**Hand-over: two-axis camera gimbal for a hexacopter**

The customer sells equipment to aerial photographers from a catalogue. They need a gimbal that hangs under a hexacopter and keeps a camera level in roll and tilt. Volume is 400 a year.

**Camera**
- Mass is 1 kg and width up to 120 mm. It mounts on a 1/4-20 UNC screw (ISO 1222).
- Its centre of mass lies 34 to 42 mm above its base. Zooming moves it up to 15 mm forward.
- It must stay put and controlled at 3 g, which is 30 N.

**Movement**
- Roll 25° each way. Tilt from 20° above the horizon to straight down.
- At least 100° a second on both axes under load.
- Owners change batteries, so the camera must shift 40 mm each way, fore and aft, to rebalance the aircraft.

**Aircraft**
- The flat patch under the frame is 230 mm long and 100 mm wide. It may not be drilled.
- The patch stands 350 mm above the ground, midway between landing legs 320 mm apart. Nothing may touch ground or legs at any angle.
- Gimbal and mount together weigh at most 800 g without the camera.
- Supply is 12 V through a JST RCY plug, 33 W at most. The flight controller senses attitude and sends one servo pulse signal per axis.
- Two bought units ride along: a video converter (71 x 60 x 14 mm, 20 g) and an infrared shutter trigger (27 x 26 x 19 mm, 6 g). The aircraft's video transmitter feeds them 5 V.

**Conditions**
- Outdoors in dry weather, 0 to 40 °C, with some dust. Propeller vibration must not show in the picture.

The maker assembles in house and has mills, lathes and printers. Suppliers cover moulding, casting, sheet metal, composites, gear cutting, extrusion, circuit boards and finishing.

The designer's answer:

## What 3 g does to each axis

I put the tilt axis through the camera's centre of mass, 38 mm above the tray. The roll axis lies 30 mm higher, so that the arch above it clears the camera.

- **Tilt:** zoom moves the centre 15 mm. 30 N x 15 mm = 0.45 N m.
- **Roll:** a sideways 3 g acts 30 mm below the axis, 0.9 N m. The tray's screw slots are 13.3 mm apart, so sideways balance can be half a step out: 30 N x 6.7 mm = 0.2 N m. Together 1.1 N m with the lens level. Pointing straight down and zoomed, the centre lies 15 mm lower, and it becomes 1.55 N m. The tray below the axis and the arch above it work against each other, so I count only the camera.
- **Mount:** the camera hangs 184 mm below the rails. A fore-and-aft 3 g gives 5.5 N m there.

## Choosing the layout

| Choice | Option | Result at the brief's limits |
|---|---|---|
| Roll axis | Shaft behind the camera | The tray's rear corner swings at 66 mm radius, so the bearing sits further back. A drop arm carries at least 30 N x 66 mm = 2 N m and blocks the camera's back. Loses. |
| | **Arch on rollers** | Nothing stands behind the camera. It costs height, which the aircraft has. |
| Fore-and-aft balance | Move the camera on the tray | 40 mm off the tilt axis is 1.2 N m at 3 g, above the tilt drive's 0.7. Loses. |
| | **Slide the whole gimbal on rails** | The tilt balance stays as set. |
| Roll drive | Fast servo, direct | 0.75 N m at stall, 0.25 continuous, against 1.55 needed. Loses. |
| | **Same servo, gear sector 283:36** | 1.87 N m continuous, against 1.55. A servo with 0.49 N m at stall would give only 1.2. |
| Tilt drive | Servo on the pivot | 0.88 N m at stall, about 0.29 continuous, against 0.45. Loses. |
| | **Belt, 60:24** | 0.7 N m continuous, with the servo up in the cradle's tip. |

I take a third of stall as continuous torque and 95% drive efficiency.

## Rails and mount

Two carbon tubes, 8 x 6 mm and 90 mm apart, run between end brackets. Each bracket has three bent tabs that are bonded to the aircraft, so nothing is drilled. Four rubber grommets in the top plate slide on the rails. Their 7.8 mm bores let a hand move them; the brackets' 7.5 mm bores grip harder. The grommets are also the only vibration isolation.

Fore and aft, 3 g pushes the slide with about 50 N, and grommet friction alone would have to hold it. So two clamp collars sit on the left rail, between the plate's ears, each against a grommet. Cyanoacrylate bonds each to its grommet, so a loosened collar moves along with the plate, and only rubber links the two. A collar's M3 screw at 0.3 N m pulls 0.3 / (0.2 x 3 mm) = 500 N. At a friction of 0.15 on both halves that holds 2 x 0.15 x 500 = 150 N.

Glue alone holds the tabs. So a safety cord comes in the box: 1 m of 3 mm braided nylon, rated for at least 1 kN. It goes down through one front corner hole of the top plate, up through the other and round the aircraft's frame. Tied with 40 mm of slack at mid-slide, it leaves the slide its full travel.

The 5.5 N m over ears 85.6 mm apart puts 32 N on each grommet. With the gimbal's own mass and weight I allow 50 N. A sideways pull loads both grommets on a rail the same way. Even with both at mid-span that is 100 x 189 / 4 / 34.4 mm³ = 137 MPa, against roughly 500 that roll-wrapped carbon bears in bending.

## An arch that rolls without a shaft

Two arched plates with tracks at 77 and 99.5 mm radius run between two inner and two outer rollers. Each roller has a groove at each end, one per plate. The axles span two carriage legs 50 mm apart and tie them together. The M3 screws of the outer axles pass through 3.6 mm holes, so these axles can be moved to take up play.

The sector stands between the plates on turned standoffs and spacers. Two reamed holes keep it concentric with the tracks. At the servo's full stall torque the pinion's teeth carry 0.75 N m / 12.6 mm = 60 N. Over the sector's 1.9 mm thickness that is 60 / (1.9 x 0.7 x 0.38) = 119 MPa, below the 160 or so that 7075-T6 endures in fatigue. The board's current limit keeps the load lower still, at 39 N.

Sixty degrees of roll turns the servo 472°, more than its own sensor covers. Both servos therefore run without stops and read outside potentiometers. The roll one meshes with the sector itself and turns 293° of its three turns.

## The belt pulls on an overhung pulley

At stall the belt pulls 0.88 N m / 11.46 mm = 77 N, 12.3 mm inboard of the first tilt bearing. A second bearing stands 8 mm further out, centre to centre. The inner one then carries 77 x 20.3 / 8 = 195 N. Half the camera at 3 g, on the tray's arm, adds 15 x 15.9 / 8 = 30 N. Its static rating is about 280 N. The right pivot locates the tray sideways; the left one floats.

The tray's arms have height slots with 6 mm of travel each way. One camera screw at 1 N m clamps with 1 / (0.2 x 6.35 mm) = 790 N. At a friction of 0.2 that resists 157 N of slip, against 30 N.

## Pieces at 400 a year

Flat and bent pieces are laser-cut, which needs no tooling of their own. Bends are straight, with every hole that fits something kept off them.

| Pieces | Material | Process |
|---|---|---|
| End brackets, top plate, carriage plates, tray | 5052-H32, 1.5 and 1.9 mm | Laser, brake |
| Cradle plates | 5052-H32, 1.9 mm | Laser, brake, tracks and bearing seats milled, two holes reamed |
| Tie strips, pulley flange | 5052-H32 | Laser |
| Roll sector | 7075-T6 | Laser, reamed, hobbed |
| Roll pinion | 7075-T6 | Turned, broached, hobbed, hard-anodised |
| Axles, pivot hubs | 7075-T6 | Turned, milled |
| Rail plugs, standoffs, spacers | 6061-T6 | Turned |
| Servo frame, pivot block, tilt pulley | 6061-T6 | Milled |
| Servo pulley | 6061-T6 | Turned, broached, teeth milled |
| Nut strips | 6061-T6 | Sawn, tapped |
| Rollers | Acetal | Turned |
| Sensor gear | Acetal | Turned, hobbed |
| Tip cover | PA12 | Printed |
| Supply board | FR4 | Etched, placed |

Bought: rails, rail collars, safety cord, grommets, bearings, servos, potentiometers, belt, camera screw, connectors and fasteners. 

## Power and leads across moving joints

A board behind the rear leg steps 12 V down to 6 V for both servos and passes on the two signals. A limiter on it holds the roll servo to 2.5 A. On the board, no plug fits another's socket. The tilt servo's lead and the video lead cross the roll joint in slack loops from clips on the roll servo. The converter is stuck on the tilt servo and rolls with the cradle; the trigger sits on the tray.

## Building and servicing it

1. Fit potentiometer, roll servo and outer rollers to the rear carriage plate.
2. Build the cradle with sector, right pivot and tilt servo.
3. Upside down, lay the cradle on the outer rollers and close it in with the inner ones.
4. Add the gears, then the front carriage plate. A key reaches the pinion's screw through a slot in that plate.
5. Fit left pivot, tray, tilt pulley and belt, and tension the belt by moving the servo frame along the slots in the cradle plates.
6. Add electronics and top plate, and glue the two collars to the plate's left grommets. A bare rail lines them up while the glue sets. Then add rails and brackets.

To shift the gimbal, loosen the collars, slide it along the rails, then clamp them again. To free the gimbal from the rails, loosen the collars, take off one tie strip and draw the rails out.

## Check against the brief

| Target | Verdict |
|---|---|
| 1 kg at 3 g | Met by calculation: tilt 0.7 N m continuous against 0.45; roll 1.87 against 1.55, straight down and zoomed |
| Staying put at 3 g | Slide met by calculation: a collar holds 150 N against about 50. Tabs to be tested: glue alone holds them, and the safety cord must catch the gimbal if the glue lets go. The glue is still to be chosen, for peel: with the slide at its end, a sideways 3 g on the camera alone pulls an outer tab with 30 N x 216 mm x 0.74 / 63 mm = 76 N |
| Camera 120 mm wide | Not shown, even for a camera with its socket in the middle: 133 mm is clear beside the trigger, but it sits one slot left, 0.4 mm from the left arm's screw heads. Play in the slot and the arm's bend tolerance can use that up, so the tray's slots must move a few millimetres right. Sitting left also offsets the tilt servo and converter on the right: 55 g x 101 mm + 20 g x 126 mm, or 8 mm of a 1 kg camera |
| Centre 34 to 42 mm high | Met: 32 to 44 mm |
| Roll 25° | Met: 30° |
| Tilt 20° up to straight down | Met: 30° up, 95° down |
| 100° a second under load | To be tested. If speed falls evenly with torque: tilt 135; roll 123 with the lens level, and 110 straight down and zoomed |
| Shift 40 mm | Met: 45 mm each way |
| Patch 230 x 100 mm | Met: tabs cover 191 x 90; mount 207 long over screw heads |
| Ground, 350 mm | Met by the gimbal: lowest tray corner at 186 + (30 + 60) cos 30° + 82 sin 30° = 305 mm. The camera is to be checked: its lens may reach 120 mm forward of the tilt axis |
| Legs, 160 mm each side | Met: converter's corner swings at 141 mm |
| 800 g | To be weighed: a piece-by-piece estimate reaches about 750 g, with 75 g allowed for the roll servo, 10 g for the collars and 6 g for the safety cord. That leaves 50 g for the leads and the board's electronics, which it doesn't count |
| 33 W | To be tested: both servos stalled take 30 W, with the roll servo held to 2.5 A, so the converter must reach 91% |
| Undrilled patch, RCY plug, one pulse per axis, both bought units | Met |
| 1/4-20 camera screw | Met: 9.5 - 1.9 - 3 = 4.6 mm enters the camera |
| Vibration | To be tested: if it shows in the picture, the grommets must be softer than their 50 Shore A |
| Dry weather, dust | To be tested: bearings are shielded, not sealed, and the gears are open |
| 0 to 40 °C | To be tested for servos, board and glue. The acetal rollers have room: 20 K lengthens them less than 0.1 mm more than their axles, and they have 0.3 mm |

A zoomed lens pointing down sets the size of the roll servo. One with 0.49 N m at stall would give 1.2 N m continuous against 1.55, and only 88° a second; a higher ratio would cost speed. So the servo has 0.75 N m at the same no-load speed: 0.75 x 283 / 36 x 0.95 / 3 = 1.87 N m continuous, and 110° a second at 1.55.

The same speed from 6 V means the same torque per ampere. Where the smaller servo stalls at 2.5 A, this one would take 2.5 x 0.75 / 0.49 = 3.8 A. The board's limiter holds it to 2.5 A, which keeps both servos within 30 W and its plug within 3 A. That still leaves 3.7 N m at the roll axis, and 1.55 needs only 1.1 A. At the limit the servo's supply sags to about 3.9 V; whether its electronics ride that out is to be tested. There is no brake: with power off, only the servos' gears hold a balanced camera. The tray has no pin or pad, so one screw alone stops the camera twisting. Zoomed, with the screw at the rear of its slot, a sideways 3 g twists with 30 N x 23.5 mm = 0.7 N m. Friction of 157 N at a radius of about 5.5 mm resists 0.86. That rests on an assumed friction, so it is to be tested; if the camera turns, the tray needs a pad, or a pin in its 5 mm hole.

To the buyer: the safety cord isn't in the model that follows, because it goes round your aircraft's frame. Nobody should fly the gimbal over people before the cord is tied and the collars are clamped.

design.py (build123d, millimetres) builds the pieces and their assembly, and ends with product, the parts list, where each made piece names the folder of its shop programs. Its other words: bodies: what moves as one, the first standing still; joins: how the copies of a body hold; joints: a tree, each at 0 in the pose drawn; holds_by: the pair that keeps a setting, or hand, or load; flexible: thin and springy; stops: copies that meet at the end of a range; couples: gears, screws, belts and cables; cables: drawn only; order: each copy with the way it comes from, and how far; show: about six seconds of the product at work; stands: false if it is held, hung or bolted down; mounted: what a wall, door or bench holds; carries: the load of its use; yearly: how many are made in a year; spec: the ratings, loads, sizes and flows of such a product; drives: what moves each axis; tools: tool points with their payload; tolerances: datums, sizes and fits that matter, by piece. Part 1 of 3:

FILE: design.py
"""Two-axis camera gimbal on the rail mount of a hexacopter: roll on an arched cradle, tilt by belt."""

from math import acos, asin, atan2, cos, degrees, hypot, pi, radians, sin, tan

from build123d import *


# Sheet and screws
THICK, THIN, BEND_R = 1.9, 1.52, 2
M3, M3_CLEAR, M4, M4_CLEAR, CLINCH_HOLE = 3, 3.4, 4, 4.5, 4.2
M3_CLOSE, M3_CORE, TAP_RUN, LEAD_IN, WASHER_T = 3.2, 2.5, 1.5, 0.3, 0.5

# Axes; heights on carriage and cradle count from the roll axis
ROLL_Z, ROLL_POSE, ROLL_RANGE = 81, 4, 30
TILT_DROP, TILT_RANGE, TILT_STOP = 30, (-30, 95), 35

# Rail mount
RAIL_D, RAIL_BORE, RAIL_LENGTH, RAIL_X, RAIL_Z = 8, 6, 194, 45, 154
PLUG_D, PLUG_LENGTH, PLUG_FLANGE_D, PLUG_FLANGE_T = 5.9, 14, 7.4, 1  # the flange stops on the tube's end
PLUG_GROOVE_D, PLUG_GROOVE_W, PLUG_GROOVES = 5.6, 1.1, (4, 7, 10)  # key the epoxy
TIE_Y = RAIL_LENGTH / 2 + PLUG_FLANGE_T
TIE_END_R, TIE_WAIST = 11, 17
PLATE_GROMMET_HOLE, BRACKET_GROMMET_HOLE = 12, 11
PLATE_GROMMET_BORE, BRACKET_GROMMET_BORE = 7.8, 7.5  # the plate's slide by hand, the brackets' stay
PLATE_GROMMET_D, PLATE_GROMMET_W, BRACKET_GROMMET_D, BRACKET_GROMMET_W = 16.5, 6.5, 14.5, 7
BRACKET_Y = TIE_Y - BRACKET_GROMMET_W / 2
BRACKET_EAR_R, BRACKET_SHOULDER, BRACKET_ARCH, BRACKET_BEND_R = 8.7, (47, 26), (21, 3), 3
BRACKET_HOLE_D, BRACKET_HOLE_AT = 16.5, (27, 15)
BRACKET_WINDOW, BRACKET_WINDOW_Z, SLIT_ENDS, SLIT_PITCH, SLIT_W = (13, 9.6), 18.3, ((-2, 9.5), (1.5, 15.5)), 3.8, 1.6
TAB_TOP, TAB_END, TAB_FLARE, NOTCH_Z, NOTCH_R = 32, 22, 3.5, 24.5, 2.5
TABS = [(-31.5, 27, 17), (0, 29, 21), (31.5, 27, 17)]  # middle, width, width of the neck

# Top plate
TOP_Z, TOP_HALF, TOP_EAR_Y, TOP_EAR_R = 142, 56.5, 42.8, 8.2
TOP_FLANGE_HALF, TOP_FLANGE_H, TOP_BEND_R = 51, 10.5, 1.52
TOP_CENTRE_D, TOP_CORNER_D, TOP_CORNER_AT, TOP_SIDE_Y = 20.5, 15, 29.8, 20
TOP_WINDOW = [(16.3, -16.5, 2), (33.3, 0, 2), (16.3, 16.5, 2)]  # corners with their radii
TOP_SCREW, TOP_SPARE = (50.3, 18), (40, 18.5)
SLIDE = BRACKET_Y - BRACKET_GROMMET_W / 2 - TOP_EAR_Y - PLATE_GROMMET_W / 2
COLLAR_D, COLLAR_W, COLLAR_SLIT, COLLAR_KEY = 18, 9, 1, 2.5  # two on the left rail lock the slide
COLLAR_Y = TOP_EAR_Y - PLATE_GROMMET_W / 2  # they bear on the plate's grommets from inside

# Carriage and rollers
LEG_Y, CARRIAGE_HALF, TONGUE_X = 25, 55, 70
LEG_OUT, LEG_BEND_Y = LEG_Y + THICK, LEG_Y - BEND_R
LEG_LAP_Y = 13
LEG_PORT_X, LEG_PORT_DROP, LEG_PORT_D = 44, 5.6, 10
INNER_AXLE_HOLE, OUTER_AXLE_HOLE, POT_HOLE = 3.1, 3.6, 10  # the wide ones set the cradle's play and the sensor's mesh
LEG_CORNER, LEG_FOOT, LEG_ARCH_R = (74, 82), (31, 50), 58.8
LEG_VENTS, VENT_W = [((45.3, 97.3), (39.7, 118)), ((33.5, 102), (29.3, 118)), ((24.5, 106), (20.5, 118))], 4.4
LEG_WING, WING_CROWN = [(59, 78.5, 2), (24, 78.5, 3), (3, 100.3, 1.8)], (99.6, 19)
SERVO_WING_END = (9, 1.8)  # the wing under the roll servo is cut off level
LEG_GABLE, LEG_GUSSET = [(-17.5, 82, 1.8), (17.5, 82, 1.8), (0, 98, 1.8)], [(53, 75, 2), (35.5, 75, 2), (40.5, 66, 3)]
LEG_ARC_R, LEG_ARC_HALF, LEG_ARC_W, LEG_SPARE_X, LEG_SPARE_Z = 71.5, 17, 5.5, 53.5, (74, 130.5)
FRONT_EYE, FRONT_EYE_D, REAR_EYE, REAR_EYE_W = (-54, 103.5), 6.5, ((-54.5, 101), (-54, 105)), 10.5
DECK_HOLES, DECK_SPARES = [((0, 0), 20), ((-34, 0), 14)], [(63, 6), (63, -17)]
PAN_WINDOW, PAN_WINDOW_AT = (43, 14), (42, -5.5)
DECK_WINDOWS = [((-48, 0), (8, 22)), ((46, 8.8), (20, 8))]  # place and size
TRACK_OUT, TRACK_IN = 99.5, 77
ROLLER_D, ROLLER_GROOVE_D, ROLLER_WAIST_D, ROLLER_BORE = 16.5, 14.5, 7.6, 5.6
ROLLER_CONE, ROLLER_CONE_R = (10, 17), (4, 2)
OUTER_ANGLE, INNER_ANGLE = 37.3, 25
AXLE_D, AXLE_HALF, AXLE_SEAT_D, AXLE_SEAT_L, AXLE_LEAD = 5.1, LEG_Y, 4.98, 5, 0.1  # its ends bear on the legs
SHIM_BORE, SHIM_D, SHIM_T = 5.05, 7, 0.5  # rides on the axle, between the bearing's inner ring and the leg
AXLE_SLOT_W, AXLE_SLOT_DEPTH = 1.2, 0.8  # a blade holds the axle while its first screw is driven
ROLLER_BEARING, ROLLER_SEAT_D, ROLLER_RELIEF = (5, 8, 2.5), 7.94, (7, 6)  # MR85ZZ
ROLLER_RING_D, ROLLER_SHIELD = 6, (7.3, 0.15)  # outside of its inner ring; diameter and depth of its sunk shields
ROLLER_FLOAT = 0.15  # at each end: the bearings slide on the axle as the acetal grows, 0.11 in 30 K
ROLLER_HALF = AXLE_HALF - SHIM_T - ROLLER_FLOAT

# Cradle
CRADLE_Y = 20.5
CRADLE_OUT = CRADLE_Y + THICK
ROLLER_GROOVE = (CRADLE_Y - 0.3, CRADLE_OUT + 0.2)  # the outer flanks guide the cradle
STEP_Z, TIP_Z, TIP_X, SHOULDER_X, SHOULDER_Z = -9.5, -47, 89, 101, 33
FLANGE_X, FLANGE_TOP, LAP_Y = 83.5, -14, 11
LAP_SCREW, EAR_R, EAR_ANGLE = (14.5, 6), 13.2, 33  # the ears of tip cover and pivot block
ROLL_STOP, HORN_TOP = 32, 104.5  # just past the range a horn on the front plate meets an outer roller
HORN_ANGLE = OUTER_ANGLE - ROLL_STOP
BAY = 40.6  # angle from node to node of the truss
NODE_WINDOW, BAY_WINDOW = (81.5, 11.5, 90), (95, 17, 84.5)  # radius and half angle of the base, radius of the point
TIE_HOLE_D, BAY_HOLE_R, TIP_HOLE, SECTOR_HOLE_R, SHOULDER_END = 2.5, 80.8, (-95.5, -7), 93.5, -19
LEFT_WINDOW, RIGHT_WINDOW = [(-79.3, 24, 1), (-82, 0, 1), (-95.5, 0.5, 1)], [(79.3, 24, 1), (82, 0, 1), (91.5, 0.5, 1), (91.5, 6, 1)]
STANDOFF_R, STANDOFF_D, THREAD_DEPTH = 95, 5, 8
STANDOFF_ANGLES = [-2 * BAY, -BAY, 0, BAY, 62]
SPIGOT_D, SPIGOT_L, SPIGOT_LEAD, SPACER_BORE, STANDOFF_THREAD = 3.96, 0.8, 0.1, 3.1, 9.5  # standoffs and spacers stand on spigots in plates and sector
DOWEL_HOLE, SPIGOT_HOLE, DOWEL_ANGLES = 4, 4.1, (-BAY, BAY)  # two reamed holes set the sector to the tracks
FRAME_X, FRAME_T, FRAME_SCREW, FRAME_THREAD = 95, 5, 17.5, 6
FRAME_RAIL, FRAME_EAR, FRAME_CORNER, FRAME_WINDOW_R = 13, 7, 9, 2
FRAME_NOTCH_W, FRAME_NOTCH_DEPTH = 4, 3.5  # at each end of the window, for the servo's leads
FRAME_SLOTS = [(-5, 10), (-12, 3)]  # ends of the slots that tension the belt, from their screws
TILT_BEARING, TILT_BEARING_FLANGE, TILT_SEAT_D = (5, 11, 4), (12.6, 0.8), 11.02  # MF115ZZ in retaining compound
TILT_RING_D, TILT_SHIELD = 6.8, (9.6, 0.3)  # outside of its inner ring; diameter and depth of its sunk shields
BLOCK_T, BLOCK_R, BLOCK_LOBE_R, BLOCK_FILLET = 8.5, 8, 3, 3  # carries a second bearing against the belt's pull
BLOCK_NECK, BLOCK_STEP_Y, BLOCK_STEP = (3, 12.5), 10, 2  # the step bears the potentiometer's ear

# Standard servo with a 25-tooth spline; x from the shaft along the case, z from the top of the lugs
SERVO_L, SERVO_W, SERVO_MID, SERVO_LUG_L, SERVO_LUG_T = 40.2, 20.2, 10, 54, 2.5
SERVO_BOTTOM, SERVO_TOP, SERVO_BOSS, SPLINE_TOP = -29.5, 6.5, 8, 12
SERVO_HOLES, SERVO_WINDOW, SERVO_SHAFT_TOP = (48, 10), (40.8, 20.8), 8.3
SERVO_END, SERVO_LEAD_Z, SERVO_OUTLET = SERVO_L / 2 - SERVO_MID, -26, (3, 3.4)  # the lead's outlet: length, diameter
NUT_STRIP = (6.35, 16, 5)  # inside the rear leg, where no spanner has room: each takes two screws of the roll servo
SERVO_TORQUE, SERVO_SPEED = {"roll": 0.75, "tilt": 0.88}, {"roll": 1200, "tilt": 430}  # N m at stall, degrees a second; roll has a tail-rotor servo
SERVO_AMPS, AMPS_LIMIT, CASE_GRAMS = {"roll": 3.8, "tilt": 2.5}, 2.5, {"roll": 72, "tilt": 52}  # at stall; the supply board holds the roll servo to the limit
SPLINE_TEETH, SPLINE_D, SPLINE_ROOT_D, HUB_GAP = 25, 5.9, 5.4, 0.5
SPLINE_DEPTH, CHIP_ROOM = SPLINE_TOP - SERVO_BOSS - HUB_GAP, (6.2, 0.8)  # the floor of a hub seats on the shaft's end; an undercut takes the broach's chips

# Roll gearing
MODULE, SECTOR_TEETH, BACKLASH = 0.7, 283, 0.04
PINION_TEETH, PINION_ANGLE, PINION_HUB_D = 36, 12, 11  # a key reaches its screw through a vent of the front leg
SENSOR_TEETH, SENSOR_ANGLE, SENSOR_HUB_D, SENSOR_HUB_L, SENSOR_BORE = 58, -10.5, 21, 5, 6.4
SECTOR_Y, SECTOR_IN, SECTOR_RIM, SECTOR_ENDS, SECTOR_TOOTHED = 9.5, 90.5, 98.1, (-85, 65), (-76, 58)
GEAR_Y, GEAR_W = 8.7, 3.5
SET_SCREW_L, SET_SCREW_Z = 8, GEAR_W + 2
PINION_L = LEG_OUT - SERVO_BOSS - HUB_GAP - GEAR_Y
POT_D, POT_L, POT_BUSH_D, POT_BUSH_L, POT_SHAFT_D, POT_SHAFT_L, POT_FLAT = 22.2, 24, 9.525, 9.5, 6.35, 22.2, 2.4
POT_NUT_FLATS, POT_NUT_T, POT_EAR_T, TILT_POT_L = 12.7, 2.4, 3.5, 7.5
ROLL_HEADER, TILT_HEADER = Location(Plane((0, -6, -POT_L), x_dir=(0, 1, 0), z_dir=(0, 0, -1))), Pos(4.6, 0, TILT_POT_L)  # moulded into each potentiometer's back

# Tilt belt: HTD 3M, 6 wide
BELT_PITCH, BELT_TEETH, BELT_W, BELT_CORD, BELT_BACK = 3, 76, 6, 0.38, 1.2
BIG_TEETH, SMALL_TEETH, PULLEY_W, PULLEY_WEB = 60, 24, 7, 2
GROOVE_D, GROOVE_SINK, TOOTH_TIP_R = 1.9, 0.3, 0.3
BIG_R, SMALL_R = (teeth * BELT_PITCH / 2 / pi for teeth in (BIG_TEETH, SMALL_TEETH))
PULLEY_FLANGE_D, PULLEY_FLANGE_T, PULLEY_RIM_T, PULLEY_HUB_D = 25, 0.91, 1, 11
PULLEY_POCKET_D, PULLEY_HOLE_D, PULLEY_HOLE_R, PULLEY_HOLES = 51, 14, 17.5, 6
BELT_CENTRES = 48
for _ in range(20):
    BELT_SLANT = asin((BIG_R - SMALL_R) / BELT_CENTRES)
    BELT_CENTRES = (BELT_TEETH * BELT_PITCH - pi * (BIG_R + SMALL_R) - 2 * BELT_SLANT * (BIG_R - SMALL_R)) / 2 / cos(BELT_SLANT)

# Tray; heights count from the tilt axis
TRAY_DROP, TRAY_FRONT, TRAY_SIDE_END, TRAY_REAR = 38, -27, 14, (38, 53)
TRAY_LIP = 8
ARM_X, ARM_W, ARM_TOP, ARM_ADJUST = 75.9, 24, 13, 6
TRAY_SLOT_W, TRAY_SLOT_PITCH, TRAY_SLOT_Y, TRAY_HOLE_Y = 6.6, 13.3, (-9.8, 8.5), 17
TRAY_PIN_Y, TRAY_PIN_D, TRAY_EYE_D, ARM_FORK_W = 26.5, 5, 3, 6.3
FORK_FLARE = (1.8, 2.5)  # leads the hubs' keys in
TRIGGER_AT, TRIGGER_FOOT, TRIGGER_SEAM_X, TRIGGER_OUTLET = (72, -29), 1.5, 1.5, (13, -1, 14.5)
TRIGGER_ROWS = [(1.5, -11.5, 9, -11.5, 13.5, 4.5), (5, -11, 12.5, -12, 12.5, 6), (9, -10, 14.5, -12.5, 10, 6.5), (13, -7.5, 15, -12, 6.5, 6.5), (16.5, -4, 15, -11, 3.5, 6), (18.5, 0, 13, -9, 1, 4.5)]  # height, left, right, front, back, corner
SHELF_X, SHELF_FRONT, SHELF_RELIEF = 61, -39, 2.5  # under the trigger, in place of the lip's end
TRAY_EYES = [(69.5, -17.5), (34, 48.5)]
TRAY_SLANTS = [((26.6, 25.5), (18.5, 35.5)), ((13.3, 25.5), (5.5, 36))]
CAMERA_SCREW_D, CAMERA_SCREW_L, LOCK_WHEEL_T = 6.35, 9.5, 3  # 1/4-20 UNC; with the wheel under the tray, 4.6 of it enter the camera's socket (ISO 1222)
CAMERA_HEAD_D, CAMERA_HEAD_T = 12, 2.2

# Pivots; the right one holds the tray sideways, and the left one floats in its bearing
HUB_X, TILT_BEARING_X = ARM_X + THICK, FLANGE_X - TILT_BEARING_FLANGE[1]
BLOCK_X = FLANGE_X + THICK
OUTER_BEARING_X, TILT_POT_X = BLOCK_X + BLOCK_T + TILT_BEARING_FLANGE[1], BLOCK_X + BLOCK_T + BLOCK_STEP
HUB_D, HUB_T, HUB_SCREW, HUB_SHOULDER_D, HUB_SHAFT_D = 20, 3.6, 7, 6.5, 4.98
HUB_KEY, KEY_BLANK_D, KEY_PLAY = (12, 6.1, 2), 12.6, 0.06  # length, width, corner; it lies in the arm's fork and in the pulley
DRIVE_KEY_H, IDLE_KEY_H = THICK + PULLEY_WEB - 0.2, THICK - 0.3
DRIVE_SHOULDER, IDLE_FLOAT, IDLE_SHAFT_END = TILT_BEARING_X - HUB_X, 1, 10
CLIP_GROOVE_D, CLIP_GROOVE_W, CLIP_T, END_PLAY = 4, 0.75, 0.7, 0.15  # DIN 6799 size 4
CLIP_Z = OUTER_BEARING_X - HUB_X + END_PLAY
STUB_D, STUB_FROM, STUB_END, HUB_FLAT, HUB_FLAT_FROM = 3.98, 18.8, 24.6, 1.53, 19.4  # the flat sits tight in the potentiometer's rotor
STOP_HEAD_D, LUG_L, LUG_T, LUG_CORNER, LUG_FILLET = 5.5, 15, 2.8, 1.5, 3.5  # the lug meets a cap screw just past the upward range
LUG_HALF = LAP_SCREW[0] * cos(radians(TILT_STOP)) - LAP_SCREW[1] * sin(radians(TILT_STOP)) - STOP_HEAD_D / 2
PULLEY_X = ARM_X - PULLEY_W
TILT_SERVO_X = FRAME_X - FRAME_T / 2 - SERVO_LUG_T
TILT_SERVO_Z = BELT_CENTRES - TILT_DROP
SERVO_PULLEY_L = TILT_SERVO_X - SERVO_BOSS - HUB_GAP - PULLEY_X

# Tip cover. Each row: height, front, rear, and how far out the skin lies at each of its stations from front to rear
COVER_ROWS = [(-3, -18, 23, (104, 100, 99, 99, 98)), (-8, -19, 25, (102, 100, 100, 101, 102)), (-14, -21, 25, (101, 101, 103, 105, 106)), (-20, -23, 25, (101, 102, 105, 107, 106)),
              (-27, -24, 25, (100, 101, 103, 105, 104)), (-34, -25, 24, (99, 99, 100, 101, 101)), (-42, -25, 23, (97, 97, 97, 98, 98)), (-49, -24, 22, (95, 95, 95, 95, 95)), (-54, -21, 20, (92, 92, 92, 92, 92))]
COVER_STATIONS, COVER_CORNER, COVER_BACK = (0.12, 0.35, 0.53, 0.71, 0.88), 4.5, 89.4
COVER_MOUTH = [(-20, 97), (0, 94.5), (20, 93)]  # along the inner wall: place, and how far out it lies
COVER_ROOF, COVER_SKIRT, COVER_PLAY = (-4, -7), -16, 0.3  # heights of the inner wall's top at the mouth and at the back, and of its foot
COVER_WALL, COVER_BOSS_D, COVER_SILL = 1.3, 8.5, -40  # below the sill the back is closed
INSERT_D, INSERT_L, INSERT_ROOM = 4, 4, 1.5  # heat-set M3 inserts, for screws from inside the flange

# Supply board, upright behind the rear leg between potentiometer and servo; its x points up from the middle between its posts
BOARD_ENDS, BOARD_W, BOARD_T, BOARD_AT, BOARD_HOLE_X, BOARD_POST, BOARD_CORNER = (-39, 32), 18, 1.6, (0.5, 108), 21, 8, 1
SOCKETS = {"signal": (-35, 0), "roll": (-13.2, 2.5), "tilt": (-28, 1.6)}  # no plug fits the socket of another
GAP_PAD, GAP_PAD_AT = (16, 11, BOARD_POST - THICK), (1.5, -1.5)  # under the converter
POWER_PADS, POWER_LANES = [(15, 6.3), (11.4, 6.3)], (28.3, 30)
TIE_SLOT, TIE_SLOT_AT = (5.2, 1.6), (26.2, 3.4)  # the cable tie passes through it and round the board's top edge
CABLE_TIE_W, CABLE_TIE_T, CABLE_TIE_HEAD, CABLE_TIE_TAIL = 3.6, 1, 4, [(34.5, 13.5), (45.5, 19)]  # the tail's middle and tip

# Leads and plugs; a series of plugs is its pitch, the socket's width, its length beyond the pins, its height, and the height when mated
XH, PH, PICOBLADE = (2.5, 5.75, 4.9, 7, 9.2), (2, 4.5, 3.9, 6, 8), (1.25, 3.9, 4.7, 9.3, 10.5)
LEAD_D, CLIP_BASE, VIDEO_LEAD_X, CARRIAGE_CLIP, CRADLE_CLIP = 2.4, 1, 8, (18, -15), (4, -23)  # clips on the servos hold the loops across the roll joint
VIDEO_TAIL, SOCKET_CLIP_L, SOCKET_CLIP_T, SOCKET_CLIP_BARB = 8, 7, 0.8, 0.4  # past its clip the video lead ends in a socket, which has a clip of its own
RELIEF_L, CAMERA_LEAD_D, TRIGGER_LEAD_D = 5, 4.2, 3.5

# Video converter, on the tilt servo's bottom; its x points down from the height of the servo's shaft
CONVERTER_Y, CONVERTER_T, CONVERTER_EDGE, CONVERTER_SEAM = -20, 14, 2.5, 3
CONVERTER_OUTLINE = [(-9, 30, 12), (28, 26), (62, 9, 6)]  # top, belly and foot: place, half width, corner
CONVERTER_OUTLETS = {name: (Location(Plane((x, y, CONVERTER_T / 2 + 1), z_dir=(cos(radians(turn)), sin(radians(turn)), 0))), d)
                     for name, x, y, turn, d in (("camera", 53.5, -12.5, -35, CAMERA_LEAD_D), ("trigger", 50, 15.5, 50, TRIGGER_LEAD_D), ("video", 24, 25.5, 75, LEAD_D))}


def polar(radius, angle):
    """A point at an angle from the top, positive toward +x."""
    return radius * sin(radians(angle)), radius * cos(radians(angle))


def mirrored(points):
    return [(-p[0], *p[1:]) for p in points]


def tangent(point, centre, radius, side):
    """Where a line from the point touches the circle."""
    dx, dy = point[0] - centre[0], point[1] - centre[1]
    angle = atan2(dy, dx) + side * acos(radius / hypot(dx, dy))
    return centre[0] + radius * cos(angle), centre[1] + radius * sin(angle)


def outline(*corners):
    """A face through corners (x, y, fillet, point on the arc to the next corner); the last two may be left off."""
    edges = [Edge.make_three_point_arc(a[:2], a[3], b[:2]) if len(a) > 3 else Edge.make_line(a[:2], b[:2]) for a, b in zip(corners, corners[1:] + corners[:1])]
    with BuildSketch() as face:
        add(Face(Wire(edges)))
        for corner in corners:
            if len(corner) > 2 and corner[2]:
                fillet(face.vertices().sort_by_distance((*corner[:2], 0))[0], corner[2])
    return face.sketch


def slot(a, b, width):
    with BuildSketch() as face:
        with Locations(((a[0] + b[0]) / 2, (a[1] + b[1]) / 2)):
            SlotCenterToCenter(hypot(b[0] - a[0], b[1] - a[1]), width, rotation=degrees(atan2(b[1] - a[1], b[0] - a[0])))
    return face.sketch


def bend(centre, first, second, thickness, width, radius=BEND_R):
    """A right-angle bend of sheet about its centre, from one direction to the other."""
    with BuildPart() as quarter:
        with BuildSketch(Plane(centre, x_dir=first, z_dir=Vector(first).cross(Vector(second)))):
            Circle(radius + thickness)
            Circle(radius, mode=Mode.SUBTRACT)
            Rectangle(2 * radius + thickness, 2 * radius + thickness, align=Align.MIN, mode=Mode.INTERSECT)
        extrude(amount=width / 2, both=True)
    return quarter.part


def turned(*profile):
    """The half section (radius, z) of a round piece, to revolve about Z."""
    return Plane.XZ * outline(*profile)


def tooth(teeth, number):
    """The corners of an involute tooth, from root to root, for outline; tooth 0 points along +x."""
    pitch_r = MODULE * teeth / 2
    base_r = pitch_r * cos(radians(20))
    involute = lambda r: tan(angle := acos(min(base_r / r, 1))) - angle
    half = lambda r: (pi * MODULE / 2 - BACKLASH) / 2 / pitch_r + involute(pitch_r) - involute(r)
    at = lambda r, side: (r * cos(a := 2 * pi * number / teeth + side * half(r)), r * sin(a))
    root, tip = pitch_r - 1.25 * MODULE, pitch_r + MODULE
    if teeth > 100:
        return [at(root, -1), at(tip, -1), at(tip, 1), at(root, 1)]
    return [(*at(root, -1), 0, at(pitch_r, -1)), at(tip, -1), (*at(tip, 1), 0, at(pitch_r, 1)), at(root, 1)]


def gear(teeth):
    return outline(*[corner for number in range(teeth) for corner in tooth(teeth, number)])


def spline_points(play=0):
    return [polar((SPLINE_ROOT_D if k % 2 else SPLINE_D) / 2 - play, 90 - 180 * k / SPLINE_TEETH) for k in range(2 * SPLINE_TEETH)]


def spline_socket(mouth):
    """The blind spline of a servo hub whose face is at that height, and the screw hole through its floor."""
    floor = mouth - SPLINE_DEPTH
    with BuildPart() as socket:
        extrude(Plane.XY.offset(floor) * outline(*spline_points()), SPLINE_DEPTH, dir=(0, 0, 1))
        with Locations((0, 0, floor)):
            Cylinder(CHIP_ROOM[0] / 2, CHIP_ROOM[1], align=(Align.CENTER, Align.CENTER, Align.MIN))
        Cylinder(M3_CLOSE / 2, mouth, align=(Align.CENTER, Align.CENTER, Align.MIN))
    return socket.part


def groove_radius(pitch_r):
    return pitch_r - BELT_CORD - GROOVE_SINK


def pulley_face(pitch_r, teeth):
    with BuildSketch() as face:
        Circle(pitch_r - BELT_CORD)
        with PolarLocations(groove_radius(pitch_r), teeth):
            Circle(GROOVE_D / 2, mode=Mode.SUBTRACT)
        fillet(face.vertices().filter_by(lambda v: hypot(v.X, v.Y) > groove_radius(pitch_r)), TOOTH_TIP_R)
    return face.sketch


OUTER_ROLLERS = [polar(TRACK_OUT + ROLLER_GROOVE_D / 2, side * OUTER_ANGLE) for side in (-1, 1)]
INNER_ROLLERS = [polar(TRACK_IN - ROLLER_GROOVE_D / 2, side * INNER_ANGLE) for side in (-1, 1)]
ROLLERS = OUTER_ROLLERS + INNER_ROLLERS
AXLE_HOLES = [(at, OUTER_AXLE_HOLE if at in OUTER_ROLLERS else INNER_AXLE_HOLE) for at in ROLLERS]
STANDOFFS = [polar(STANDOFF_R, angle) for angle in STANDOFF_ANGLES]
SPIGOT_HOLES = [(at, DOWEL_HOLE if angle in DOWEL_ANGLES else SPIGOT_HOLE) for at, angle in zip(STANDOFFS, STANDOFF_ANGLES)]
PINION_AT = polar(MODULE * (SECTOR_TEETH + PINION_TEETH) / 2 + 0.05, PINION_ANGLE)
SENSOR_AT = polar(MODULE * (SECTOR_TEETH + SENSOR_TEETH) / 2 + 0.05, SENSOR_ANGLE)
LUG_HOLES = [(SERVO_MID + i * SERVO_HOLES[0] / 2, j * SERVO_HOLES[1] / 2) for i in (-1, 1) for j in (-1, 1)]
ROLL_LUGS = [(PINION_AT[0] + x, PINION_AT[1] + y) for x, y in LUG_HOLES]
BOARD_POSTS = [(BOARD_AT[0], BOARD_AT[1] + side * BOARD_HOLE_X) for side in (-1, 1)]
TOP_SCREWS = [(i * TOP_SCREW[0], j * TOP_SCREW[1]) for j in (-1, 1) for i in (-1, 1)]
FRAME_SCREWS = [TILT_SERVO_Z - SERVO_MID + side * FRAME_SCREW for side in (-1, 1)]
LAP_SCREWS = [(LAP_SCREW[0], side * LAP_SCREW[1] - TILT_DROP) for side in (-1, 1)]
COVER_SCREWS = [(y, z - TILT_DROP) for y, z in (polar(side * EAR_R, -EAR_ANGLE) for side in (-1, 1))]
BLOCK_SCREW = (-EAR_R, -TILT_DROP)
BLOCK_HOLES = [(-LAP_SCREW[1], LAP_SCREW[0]), (0, EAR_R), (LAP_SCREW[1], LAP_SCREW[0]), (0, -EAR_R)]


# Made pieces: rail mount

def make_end_bracket():
    ear, shoulder = (RAIL_X, 0), BRACKET_SHOULDER
    bend_z, bend_y = TAB_TOP - THICK - BRACKET_BEND_R, THICK / 2 + BRACKET_BEND_R
    high, low = tangent(shoulder, ear, BRACKET_EAR_R, -1), tangent(BRACKET_ARCH, ear, BRACKET_EAR_R, 1)
    with BuildPart() as bracket:
        with BuildSketch(Plane.XZ):
            add(outline((*shoulder, 1), (*high, 0, (RAIL_X, -BRACKET_EAR_R)), low, (*BRACKET_ARCH, 20), (-BRACKET_ARCH[0], BRACKET_ARCH[1], 20),
                        (-low[0], low[1], 0, (-RAIL_X, -BRACKET_EAR_R)), (-high[0], high[1]), (-shoulder[0], shoulder[1], 1)))
            for x, _, neck in TABS:
                with Locations((x, bend_z)):
                    Rectangle(neck, 2, align=(Align.CENTER, Align.MAX))
            with Locations(ear, *mirrored([ear])):
                Circle(BRACKET_GROMMET_HOLE / 2, mode=Mode.SUBTRACT)
            with Locations(BRACKET_HOLE_AT, *mirrored([BRACKET_HOLE_AT])):
                Circle(BRACKET_HOLE_D / 2, mode=Mode.SUBTRACT)
            for (a, _, a_neck), (b, _, b_neck) in zip(TABS, TABS[1:]):
                left, right = a + a_neck / 2, b - b_neck / 2
                add(outline((left, NOTCH_Z, NOTCH_R), (right, NOTCH_Z, NOTCH_R), (right, TAB_TOP), (left, TAB_TOP)), mode=Mode.SUBTRACT)
            with Locations((0, BRACKET_WINDOW_Z)):
                SlotOverall(*BRACKET_WINDOW, mode=Mode.SUBTRACT)
            with GridLocations(SLIT_PITCH, 0, 3, 1):
                add(slot(*SLIT_ENDS, SLIT_W), mode=Mode.SUBTRACT)
        extrude(amount=THICK / 2, both=True)
        for x, width, neck in TABS:
            add(bend((x, bend_y, bend_z), (0, -1, 0), (0, 0, 1), THICK, neck, BRACKET_BEND_R))
            half = [(neck / 2, bend_y), (neck / 2, bend_y + 0.5), (width / 2, bend_y + TAB_FLARE, 3), (width / 2, TAB_END, 5)]
            with BuildSketch(Plane((x, 0, TAB_TOP))):
                add(outline(*half, *mirrored(half[::-1])))
            extrude(amount=-THICK)
    return bracket.part


def make_tie_strip():
    with BuildPart() as strip:
        with BuildSketch() as plan:
            Rectangle(2 * RAIL_X, TIE_WAIST)
            with GridLocations(2 * RAIL_X, 0, 2, 1):
                Circle(TIE_END_R)
            fillet(plan.vertices().filter_by_position(Axis.X, -RAIL_X + 5, RAIL_X - 5).filter_by(lambda v: abs(v.Y) > 1), 25)
            with GridLocations(2 * RAIL_X, 0, 2, 1):
                Circle(M4_CLEAR / 2, mode=Mode.SUBTRACT)
        extrude(amount=THIN)
    return strip.part


def make_rail_plug():
    r = PLUG_D / 2
    with BuildPart() as plug:
        revolve(turned((0, 0), (PLUG_FLANGE_D / 2, 0), (PLUG_FLANGE_D / 2, PLUG_FLANGE_T), (r, PLUG_FLANGE_T), (r, PLUG_LENGTH - LEAD_IN), (r - LEAD_IN, PLUG_LENGTH), (0, PLUG_LENGTH)), Axis.Z)
        for z in PLUG_GROOVES:
            with BuildSketch(Plane.XY.offset(z)):
                Circle(PLUG_D)
                Circle(PLUG_GROOVE_D / 2, mode=Mode.SUBTRACT)
            extrude(amount=PLUG_GROOVE_W, mode=Mode.SUBTRACT)
        Hole(M4 / 2)
    return plug.part


def make_top_plate():
    bend_y, bend_z, ear = TOP_EAR_Y - THIN / 2 - TOP_BEND_R, THIN + TOP_BEND_R, (RAIL_X, RAIL_Z - TOP_Z)
    foot = tangent((TOP_FLANGE_HALF, bend_z), ear, TOP_EAR_R, 1)
    neck = (RAIL_X - (TOP_EAR_R ** 2 - (ear[1] - TOP_FLANGE_H) ** 2) ** 0.5, TOP_FLANGE_H)
    crown = (RAIL_X, ear[1] + TOP_EAR_R)
    with BuildPart() as plate:
        with BuildSketch():
            half = [(TOP_FLANGE_HALF, -bend_y), (TOP_HALF, -TOP_SIDE_Y, 50), (TOP_HALF, TOP_SIDE_Y, 50), (TOP_FLANGE_HALF, bend_y)]
            add(outline(*half, *mirrored(half[::-1])))
            Circle(TOP_CENTRE_D / 2, mode=Mode.SUBTRACT)
            with PolarLocations(0, 4):
                add(outline(*TOP_WINDOW), mode=Mode.SUBTRACT)
            with GridLocations(2 * TOP_CORNER_AT, 2 * TOP_CORNER_AT, 2, 2):
                Circle(TOP_CORNER_D / 2, mode=Mode.SUBTRACT)
            with Locations(*TOP_SCREWS):
                Circle(M3_CLEAR / 2, mode=Mode.SUBTRACT)
            with GridLocations(2 * TOP_SPARE[0], 2 * TOP_SPARE[1], 2, 2):
                Circle(M3_CLEAR / 2, mode=Mode.SUBTRACT)
        extrude(amount=THIN)
        for side in (-1, 1):
            add(bend((0, side * bend_y, bend_z), (0, 0, -1), (0, side, 0), THIN, 2 * TOP_FLANGE_HALF, TOP_BEND_R))
            with BuildSketch(Plane.XZ.offset(side * TOP_EAR_Y)):
                add(outline((TOP_FLANGE_HALF, bend_z), (*foot, 0, crown), (*neck, 6), (-neck[0], neck[1], 6, (-crown[0], crown[1])), (-foot[0], foot[1]), (-TOP_FLANGE_HALF, bend_z)))
                with Locations(ear, *mirrored([ear])):
                    Circle(PLATE_GROMMET_HOLE / 2, mode=Mode.SUBTRACT)
            extrude(amount=THIN / 2, both=True)
    return plate.part


# Made pieces: carriage

def carriage_leg(front, bend_z):
    with BuildSketch() as leg:
        add(outline((CARRIAGE_HALF, bend_z), (*LEG_CORNER, 7), (*LEG_FOOT, 11, (0, LEG_ARCH_R)), (-LEG_FOOT[0], LEG_FOOT[1], 11), (-LEG_CORNER[0], LEG_CORNER[1], 7), (-CARRIAGE_HALF, bend_z)))
        SlotArc(Edge.make_three_point_arc(*[polar(LEG_ARC_R, k * LEG_ARC_HALF) for k in (-1, 0, 1)]), LEG_ARC_W, mode=Mode.SUBTRACT)
        for side in (-1, 1):
            flip = lambda points: points if side > 0 else mirrored(points)
            add(outline(*flip(LEG_GUSSET)), mode=Mode.SUBTRACT)
            with Locations((side * LEG_SPARE_X, LEG_SPARE_Z[0])):
                Circle(M3_CLEAR / 2, mode=Mode.SUBTRACT)
            if front or side < 0:  # the roll servo takes the rear leg's right side
                a, b, c = flip(LEG_WING)
                add(outline(a, b, (*c, polar(WING_CROWN[0], side * WING_CROWN[1]))), mode=Mode.SUBTRACT)
                for ends in LEG_VENTS if front else LEG_VENTS[:1]:
                    add(slot(*flip(ends), VENT_W), mode=Mode.SUBTRACT)
                with Locations((side * LEG_SPARE_X, LEG_SPARE_Z[1])):
                    Circle(M3_CLEAR / 2, mode=Mode.SUBTRACT)
                with Locations((side * LEG_PORT_X, bend_z - LEG_PORT_DROP)):
                    Circle(LEG_PORT_D / 2, mode=Mode.SUBTRACT)
        for at, d in AXLE_HOLES:
            with Locations(at):
                Circle(d / 2, mode=Mode.SUBTRACT)
        if front:
            add(outline(*LEG_GABLE), mode=Mode.SUBTRACT)  # the rear leg has the board's lower post there
            with Locations(FRONT_EYE):
                Circle(FRONT_EYE_D / 2, mode=Mode.SUBTRACT)
        else:
            add(slot(*REAR_EYE, REAR_EYE_W), mode=Mode.SUBTRACT)
            crown = polar(*WING_CROWN)
            add(outline(*LEG_WING[:2], (SERVO_WING_END[0], crown[1], SERVO_WING_END[1]), (*crown, 0, polar(WING_CROWN[0], 1.5 * WING_CROWN[1]))), mode=Mode.SUBTRACT)
            with Locations((PINION_AT[0] + SERVO_MID, PINION_AT[1])):
                RectangleRounded(*SERVO_WINDOW, 1, mode=Mode.SUBTRACT)
            with Locations(*ROLL_LUGS):
                Circle(M3_CLOSE / 2, mode=Mode.SUBTRACT)
            with Locations(SENSOR_AT):
                Circle(POT_HOLE / 2, mode=Mode.SUBTRACT)
            with Locations(*BOARD_POSTS):
                Circle(CLINCH_HOLE / 2, mode=Mode.SUBTRACT)
    return leg.sketch


def carriage_plate(side, top, flange):
    """A leg on that side of the middle, with this flange bent inward at the top."""
    bend_z = top - THICK - BEND_R
    with BuildPart() as plate:
        extrude(Plane.XY.offset(top) * flange, THICK, dir=(0, 0, -1))
        add(bend((0, side * LEG_BEND_Y, bend_z), (0, 0, 1), (0, side, 0), THICK, 2 * CARRIAGE_HALF))
        extrude(Plane.XZ.offset(-side * LEG_Y) * carriage_leg(side < 0, bend_z), THICK, dir=(0, side, 0))
    return plate.part


def make_front_carriage_plate():
    with BuildSketch() as deck:
        add(outline((-CARRIAGE_HALF, -LEG_BEND_Y), (TONGUE_X, -LEG_BEND_Y, 4), (TONGUE_X, LEG_BEND_Y, 4), (-CARRIAGE_HALF, LEG_BEND_Y, 2)))
        for at, d in DECK_HOLES:
            with Locations(at):
                Circle(d / 2, mode=Mode.SUBTRACT)
        with Locations(PAN_WINDOW_AT):
            RectangleRounded(*PAN_WINDOW, 1, mode=Mode.SUBTRACT)
        for at, size in DECK_WINDOWS:
            with Locations(at):
                RectangleRounded(*size, 2, mode=Mode.SUBTRACT)
        with Locations(*DECK_SPARES):
            Circle(M3_CLEAR / 2, mode=Mode.SUBTRACT)
        for x, y in TOP_SCREWS:
            with Locations((x, y)):
                Circle((CLINCH_HOLE if y < 0 else M3_CLEAR) / 2, mode=Mode.SUBTRACT)
    return carriage_plate(-1, TOP_Z, deck.sketch)


def make_rear_carriage_plate():
    with BuildSketch() as lap:  # lies under the front plate's deck
        add(outline((-CARRIAGE_HALF, LEG_LAP_Y, 2), (CARRIAGE_HALF, LEG_LAP_Y, 2), (CARRIAGE_HALF, LEG_BEND_Y), (-CARRIAGE_HALF, LEG_BEND_Y)))
        with Locations(*[(x, y) for x, y in TOP_SCREWS if y > 0]):
            Circle(CLINCH_HOLE / 2, mode=Mode.SUBTRACT)
    return carriage_plate(1, TOP_Z - THICK, lap.sketch)


def make_roller():
    rim, groove, seat, relief = ROLLER_D / 2, ROLLER_GROOVE_D / 2, ROLLER_SEAT_D / 2, ROLLER_RELIEF[0] / 2
    shoulder = ROLLER_HALF - ROLLER_BEARING[2]
    near, far = ROLLER_GROOVE
    half = [(ROLLER_WAIST_D / 2, ROLLER_CONE[0], ROLLER_CONE_R[0]), (rim, ROLLER_CONE[1], ROLLER_CONE_R[1]), (rim, near), (groove, near), (groove, far), (rim, far), (rim, ROLLER_HALF - LEAD_IN), (rim - LEAD_IN, ROLLER_HALF),
            (seat + LEAD_IN, ROLLER_HALF), (seat, ROLLER_HALF - LEAD_IN), (seat, shoulder), (relief, shoulder), (relief, shoulder - ROLLER_RELIEF[1]), (ROLLER_BORE / 2, shoulder - ROLLER_RELIEF[1])]
    with BuildPart() as roller:
        revolve(turned(*half, *[(r, -z, *rest) for r, z, *rest in half[::-1]]), Axis.Z)
    return roller.part


def tapped_end(z, depth=THREAD_DEPTH):
    """A blind M3 hole with its drill point, as a half section from the face at z to the axis."""
    return [(M3 / 2, z), (M3 / 2, z - depth), (M3_CORE / 2, z - depth), (M3_CORE / 2, z - depth - TAP_RUN), (0, z - depth - TAP_RUN - 0.3 * M3_CORE)]


def make_roller_axle():
    seat = AXLE_SEAT_D / 2
    half = [(AXLE_D / 2, AXLE_HALF - AXLE_SEAT_L), (seat, AXLE_HALF - AXLE_SEAT_L), (seat, AXLE_HALF - LEAD_IN), (seat - AXLE_LEAD, AXLE_HALF), *tapped_end(AXLE_HALF)]
    with BuildPart() as axle:
        revolve(turned(*half, *[(r, -z) for r, z in half[::-1]]), Axis.Z)
        with Locations((0, 0, AXLE_HALF), (0, 0, -AXLE_HALF)):
            Box(2 * AXLE_D, AXLE_SLOT_W, 2 * AXLE_SLOT_DEPTH, mode=Mode.SUBTRACT)
    return axle.part


def make_nut_strip():
    with BuildPart() as strip:
        Box(*NUT_STRIP, align=(Align.CENTER, Align.CENTER, Align.MIN))
        with GridLocations(0, SERVO_HOLES[1], 1, 2):
            Hole(M3 / 2)
    return strip.part


def make_roll_pinion():
    with BuildPart() as pinion:
        extrude(gear(PINION_TEETH), GEAR_W)
        Cylinder(PINION_HUB_D / 2, PINION_L, align=(Align.CENTER, Align.CENTER, Align.MIN))
        chamfer(pinion.edges().sort_by(Axis.Z)[-1], LEAD_IN)
        add(spline_socket(PINION_L), mode=Mode.SUBTRACT)
    return pinion.part


def make_sensor_gear():
    with BuildPart() as wheel:
        extrude(gear(SENSOR_TEETH), GEAR_W)
        Cylinder(SENSOR_HUB_D / 2, GEAR_W + SENSOR_HUB_L, align=(Align.CENTER, Align.CENTER, Align.MIN))
        chamfer(wheel.edges().sort_by(Axis.Z)[-1], LEAD_IN)
        Hole(SENSOR_BORE / 2)
        with BuildSketch(Plane.YZ):
            with Locations((0, SET_SCREW_Z)):
                Circle(M3 / 2)
        extrude(amount=SENSOR_HUB_D, mode=Mode.SUBTRACT)
    return wheel.part


def make_supply_board():
    with BuildPart() as board:
        with BuildSketch():
            with Locations((sum(BOARD_ENDS) / 2, 0)):
                RectangleRounded(BOARD_ENDS[1] - BOARD_ENDS[0], BOARD_W, BOARD_CORNER)
            with Locations(TIE_SLOT_AT):
                SlotOverall(*TIE_SLOT, rotation=90, mode=Mode.SUBTRACT)
            with GridLocations(2 * BOARD_HOLE_X, 0, 2, 1):
                Circle(M3_CLOSE / 2, mode=Mode.SUBTRACT)
        extrude(amount=BOARD_T)
    return board.part


# Made pieces: cradle

def truss_window(angle, base_r, half, point_r, base_fillet, point_fillet):
    return outline((*polar(base_r, angle - half), base_fillet, polar(base_r, angle)), (*polar(base_r, angle + half), base_fillet), (*polar(point_r, angle), point_fillet))


def cradle_face(bend_x):
    on_track = lambda radius, z: (radius ** 2 - z ** 2) ** 0.5
    tip = [(TIP_X, TIP_Z, 1), (bend_x, TIP_Z), (bend_x, FLANGE_TOP), (bend_x + 1, FLANGE_TOP, 0.9), (bend_x + 1, FLANGE_TOP + 2, 0.9), (FLANGE_X, FLANGE_TOP + 2), (FLANGE_X, STEP_Z, 1)]
    heel = (on_track(TRACK_IN, STEP_Z), STEP_Z, 1)
    with BuildSketch() as face:
        add(outline((-on_track(TRACK_OUT, STEP_Z), STEP_Z, 0, (0, TRACK_OUT)), (on_track(TRACK_OUT, SHOULDER_Z), SHOULDER_Z, 2), (SHOULDER_X, SHOULDER_Z, 3), (SHOULDER_X, SHOULDER_END, 10),
                    *tip, (*heel, (0, TRACK_IN)), *mirrored([heel, *tip[::-1]])))
        for node in (-BAY, 0, BAY):
            add(truss_window(node, *NODE_WINDOW, 1, 2), mode=Mode.SUBTRACT)
        for bay in (-1.5 * BAY, -0.5 * BAY, 0.5 * BAY, 1.5 * BAY):
            add(truss_window(bay, *BAY_WINDOW, 1.2, 3), mode=Mode.SUBTRACT)
            with Locations(polar(BAY_HOLE_R, bay)):
                Circle(TIE_HOLE_D / 2, mode=Mode.SUBTRACT)
        with Locations(STANDOFFS[-1]):
            Circle(4)
        add(outline(*LEFT_WINDOW), mode=Mode.SUBTRACT)
        add(outline(*RIGHT_WINDOW), mode=Mode.SUBTRACT)
        with Locations(TIP_HOLE):
            Circle(TIE_HOLE_D / 2, mode=Mode.SUBTRACT)
        for at, d in SPIGOT_HOLES:
            with Locations(at):
                Circle(d / 2, mode=Mode.SUBTRACT)
        for z, ends in zip(FRAME_SCREWS, FRAME_SLOTS):
            add(slot(*[(FRAME_X, z + end) for end in ends], M3_CLEAR), mode=Mode.SUBTRACT)
    return face.sketch


def stop_horn():
    """Its flanks fit the rollers' grooves."""
    foot = polar(TRACK_OUT, HORN_ANGLE)
    with BuildSketch() as horn:
        add(outline(foot, (foot[0], HORN_TOP), (-foot[0], HORN_TOP), (-foot[0], foot[1])))
        with Locations(*[polar(TRACK_OUT + ROLLER_GROOVE_D / 2, side * HORN_ANGLE) for side in (-1, 1)]):
            Circle(ROLLER_GROOVE_D / 2, mode=Mode.SUBTRACT)
        fillet(horn.vertices().group_by(Axis.Y)[-1], 1)
    return horn.sketch


def cradle_plate(side, flange_x, flange_end, holes):
    """An arch on that side of the middle, with both tips bent inward; holes: (tip, y, z, diameter) in the flanges."""
    bend_x, bend_y = flange_x + THICK + BEND_R, side * (CRADLE_Y - BEND_R)
    with BuildPart() as plate:
        extrude(Plane.XZ.offset(-side * CRADLE_Y) * cradle_face(bend_x), THICK, dir=(0, side, 0))
        if side < 0:
            extrude(Plane.XZ.offset(CRADLE_Y) * stop_horn(), THICK, dir=(0, side, 0))
        for end in (-1, 1):
            add(bend((end * bend_x, bend_y, (TIP_Z + FLANGE_TOP) / 2), (0, side, 0), (-end, 0, 0), THICK, FLANGE_TOP - TIP_Z))
            with BuildSketch(Plane.YZ.offset(end * flange_x)):
                add(outline((bend_y, TIP_Z), (flange_end, TIP_Z, 3), (flange_end, FLANGE_TOP, 3), (bend_y, FLANGE_TOP)))
                for _, y, z, d in [hole for hole in holes if hole[0] == end]:
                    with Locations((y, z)):
                        Circle(d / 2, mode=Mode.SUBTRACT)
            extrude(amount=end * THICK)
    return plate.part


LAP_HOLES = [(end, *at, M3_CLEAR) for end in (-1, 1) for at in LAP_SCREWS]
SEAT_HOLES = [(end, 0, -TILT_DROP, TILT_SEAT_D) for end in (-1, 1)]
EAR_HOLES = [*[(-1, *at, M3_CLEAR) for at in COVER_SCREWS], (1, *BLOCK_SCREW, M3_CLEAR)]


def make_front_cradle_plate():
    return cradle_plate(-1, FLANGE_X, CRADLE_Y - BEND_R - 0.1, SEAT_HOLES + LAP_HOLES + EAR_HOLES)


def make_rear_cradle_plate():
    return cradle_plate(1, FLANGE_X - THICK, LAP_Y, LAP_HOLES)


SECTOR_NUMBERS = range(round((90 - SECTOR_TOOTHED[1]) * SECTOR_TEETH / 360), round((90 - SECTOR_TOOTHED[0]) * SECTOR_TEETH / 360))


def sector_face(rim):
    """The sector with these corners as its toothed rim, from right to left."""
    left, right = SECTOR_ENDS
    a, b = (90 - (number - 0.5) * 360 / SECTOR_TEETH for number in (SECTOR_NUMBERS.start, SECTOR_NUMBERS.stop))
    with BuildSketch() as face:
        add(outline((*polar(SECTOR_RIM, right), 2, polar(SECTOR_RIM, (right + a) / 2)), polar(SECTOR_RIM, a), *rim, (*polar(SECTOR_RIM, b), 0, polar(SECTOR_RIM, (left + b) / 2)),
                    (*polar(SECTOR_RIM, left), 2), (*polar(SECTOR_IN, left), 2, (0, SECTOR_IN)), (*polar(SECTOR_IN, right), 2)))
        for at, d in SPIGOT_HOLES:
            with Locations(at):
                Circle(d / 2, mode=Mode.SUBTRACT)
        with Locations(*[polar(SECTOR_HOLE_R, bay * BAY) for bay in (-1.5, -0.5, 0.5)]):
            Circle(TIE_HOLE_D / 2, mode=Mode.SUBTRACT)
    return face.sketch


def make_roll_sector():
    with BuildPart() as sector:
        extrude(sector_face([corner for number in SECTOR_NUMBERS for corner in tooth(SECTOR_TEETH, number)]), THICK)
    return sector.part


STANDOFF_L, SPACER_L = CRADLE_Y + SECTOR_Y, CRADLE_Y - SECTOR_Y - THICK


def spigot(shoulder):
    """The half section from the shoulder at that height to the spigot's end."""
    r, end = SPIGOT_D / 2, shoulder + SPIGOT_L
    return [(STANDOFF_D / 2, shoulder), (r, shoulder), (r, end - LEAD_IN), (r - SPIGOT_LEAD, end)]


def make_standoff():
    half = [*spigot(STANDOFF_L / 2), *tapped_end(STANDOFF_L / 2 + SPIGOT_L, STANDOFF_THREAD)]
    with BuildPart() as standoff:
        revolve(turned(*half, *[(x, -z) for x, z in half[::-1]]), Axis.Z)
    return standoff.part

def make_spacer():
    half = [*spigot(SPACER_L / 2), (SPACER_BORE / 2, SPACER_L / 2 + SPIGOT_L)]
    with BuildPart() as spacer:
        revolve(turned(*half, *[(x, -z) for x, z in half[::-1]]), Axis.Z)
    return spacer.part


def pivot_block_face():
    """Seen from outside, with x down and y to the rear."""
    side, end = LAP_SCREW[1] + BLOCK_LOBE_R, LAP_SCREW[0] + BLOCK_LOBE_R
    head = [(side, BLOCK_NECK[1], BLOCK_LOBE_R), (side, end, BLOCK_LOBE_R)]
    with BuildSketch() as face:
        Circle(BLOCK_R)
        add(outline((0, BLOCK_NECK[0]), *head, *mirrored(head[::-1])))
        add(slot((0, 0), BLOCK_HOLES[-1], 2 * BLOCK_LOBE_R))
        fillet(face.vertices().filter_by(lambda v: abs(hypot(v.X, v.Y) - BLOCK_R) < 0.01 and abs(v.Y) > 1), BLOCK_FILLET)
    return face.sketch


def make_pivot_block():
    with BuildPart() as block:
        extrude(pivot_block_face(), BLOCK_T + BLOCK_STEP, dir=(0, 0, 1))
        with Locations((0, BLOCK_STEP_Y, BLOCK_T)):
            Box(4 * BLOCK_R, 4 * BLOCK_R, BLOCK_STEP, align=(Align.CENTER, Align.MAX, Align.MIN), mode=Mode.SUBTRACT)
        with Locations((0, 0, BLOCK_T)):
            CounterSinkHole(TILT_SEAT_D / 2, TILT_SEAT_D / 2 + LEAD_IN, counter_sink_angle=90)
        with Locations(Plane.XY.reverse()):
            CounterSinkHole(TILT_SEAT_D / 2, TILT_SEAT_D / 2 + LEAD_IN, counter_sink_angle=90)
        with Locations(*BLOCK_HOLES):
            Hole(M3 / 2)
    return block.part


def servo_frame_face():
    end, ear = SERVO_LUG_L / 2, FRAME_EAR / 2
    quarter = [(end, FRAME_CORNER, 2), (FRAME_SCREW + ear, FRAME_RAIL, 3.5), (FRAME_SCREW + ear, CRADLE_Y, 0.5), (FRAME_SCREW - ear, CRADLE_Y, 0.5), (FRAME_SCREW - ear, FRAME_RAIL, 3.5)]
    half = quarter + mirrored(quarter[::-1])
    return outline(*half, *[(-x, -y, r) for x, y, r in half])


def servo_window():
    with BuildSketch() as window:
        RectangleRounded(*SERVO_WINDOW, FRAME_WINDOW_R)
        SlotOverall(SERVO_WINDOW[0] + 2 * FRAME_NOTCH_DEPTH, FRAME_NOTCH_W)
        fillet(window.vertices().filter_by(lambda v: abs(abs(v.X) - SERVO_WINDOW[0] / 2) < 0.01 and abs(v.Y) < FRAME_NOTCH_W), 0.5)
    return window.sketch


def make_servo_frame():
    with BuildPart() as frame:
        with BuildSketch():
            add(servo_frame_face())
            add(servo_window(), mode=Mode.SUBTRACT)
            with GridLocations(*SERVO_HOLES, 2, 2):
                Circle(M3 / 2, mode=Mode.SUBTRACT)
        extrude(amount=FRAME_T / 2, both=True)
        for side in (-1, 1):
            for x in (-FRAME_SCREW, FRAME_SCREW):
                with Locations(Plane((x, side * CRADLE_Y, 0), z_dir=(0, side, 0))):
                    add(blind_thread(), mode=Mode.SUBTRACT)
    return frame.part


def blind_thread():
    with BuildPart() as hole:
        revolve(turned((0, 0), *tapped_end(0, FRAME_THREAD)), Axis.Z)
    return hole.part


def make_servo_pulley():
    with BuildPart() as pulley:
        extrude(pulley_face(SMALL_R, SMALL_TEETH), PULLEY_W)
        revolve(turned((0, PULLEY_W), (PULLEY_FLANGE_D / 2, PULLEY_W), (PULLEY_FLANGE_D / 2, PULLEY_W + PULLEY_RIM_T), (PULLEY_HUB_D / 2, PULLEY_W + PULLEY_RIM_T),
                       (PULLEY_HUB_D / 2, SERVO_PULLEY_L - LEAD_IN), (PULLEY_HUB_D / 2 - LEAD_IN, SERVO_PULLEY_L), (0, SERVO_PULLEY_L)), Axis.Z)
        add(spline_socket(SERVO_PULLEY_L), mode=Mode.SUBTRACT)
    return pulley.part


def make_pulley_flange():
    with BuildPart() as flange:
        with BuildSketch():
            Circle(PULLEY_FLANGE_D / 2)
            Circle(M3_CLOSE / 2, mode=Mode.SUBTRACT)
        extrude(amount=PULLEY_FLANGE_T)
    return flange.part


def cover_section(front, rear, outs):
    """Seen from above: straight along both sides, and one curve round the outside."""
    ends = [(COVER_CORNER - outs[0], front), (COVER_CORNER - outs[-1], rear)]
    with BuildSketch() as section:
        with BuildLine():
            Spline(ends[0], *[(-out, front + share * (rear - front)) for out, share in zip(outs, COVER_STATIONS)], ends[1], tangents=[(-1, 0), (1, 0)], tangent_scalars=(1, 1))
            Polyline(ends[1], (-FLANGE_X, rear), (-FLANGE_X, front), ends[0])
        make_face()
    return section.sketch


def cover_room_rows(wall):
    """The rows of the room inside a wall, from the open top to the floor; the wall is measured square to the skin."""
    rows = []
    for above, (z, front, rear, outs), below in zip(COVER_ROWS[:1] + COVER_ROWS, COVER_ROWS[:-1], COVER_ROWS[1:]):
        slopes = [(a - b) / (above[0] - below[0]) for a, b in zip(above[3], below[3])]
        rows.append((z, front + wall, rear - wall, [out - wall * hypot(1, slope) for out, slope in zip(outs, slopes)]))
    return [(rows[0][0] + 0.3, *rows[0][1:]), *rows[1:]]


def cover_body(rows):
    with BuildPart() as body:
        for z, *row in rows:
            with BuildSketch(Plane.XY.offset(z)):
                add(cover_section(*row))
        loft()
    return body.part


def cover_inner_wall():
    """The wall on the mouth's inner side, with the roof that closes the cover behind it."""
    high, low = COVER_ROOF
    with BuildPart() as wall:
        for y, out in COVER_MOUTH:
            with BuildSketch(Plane.XZ.offset(-y)):
                add(outline((-out, COVER_SKIRT), (-out, high, 1), (1 - COVER_BACK, low), (1 - COVER_BACK, low - 1.2 * COVER_WALL), (COVER_WALL - out, high - 1.6 * COVER_WALL), (COVER_WALL - out, COVER_SKIRT)))
        loft()
    return wall.part
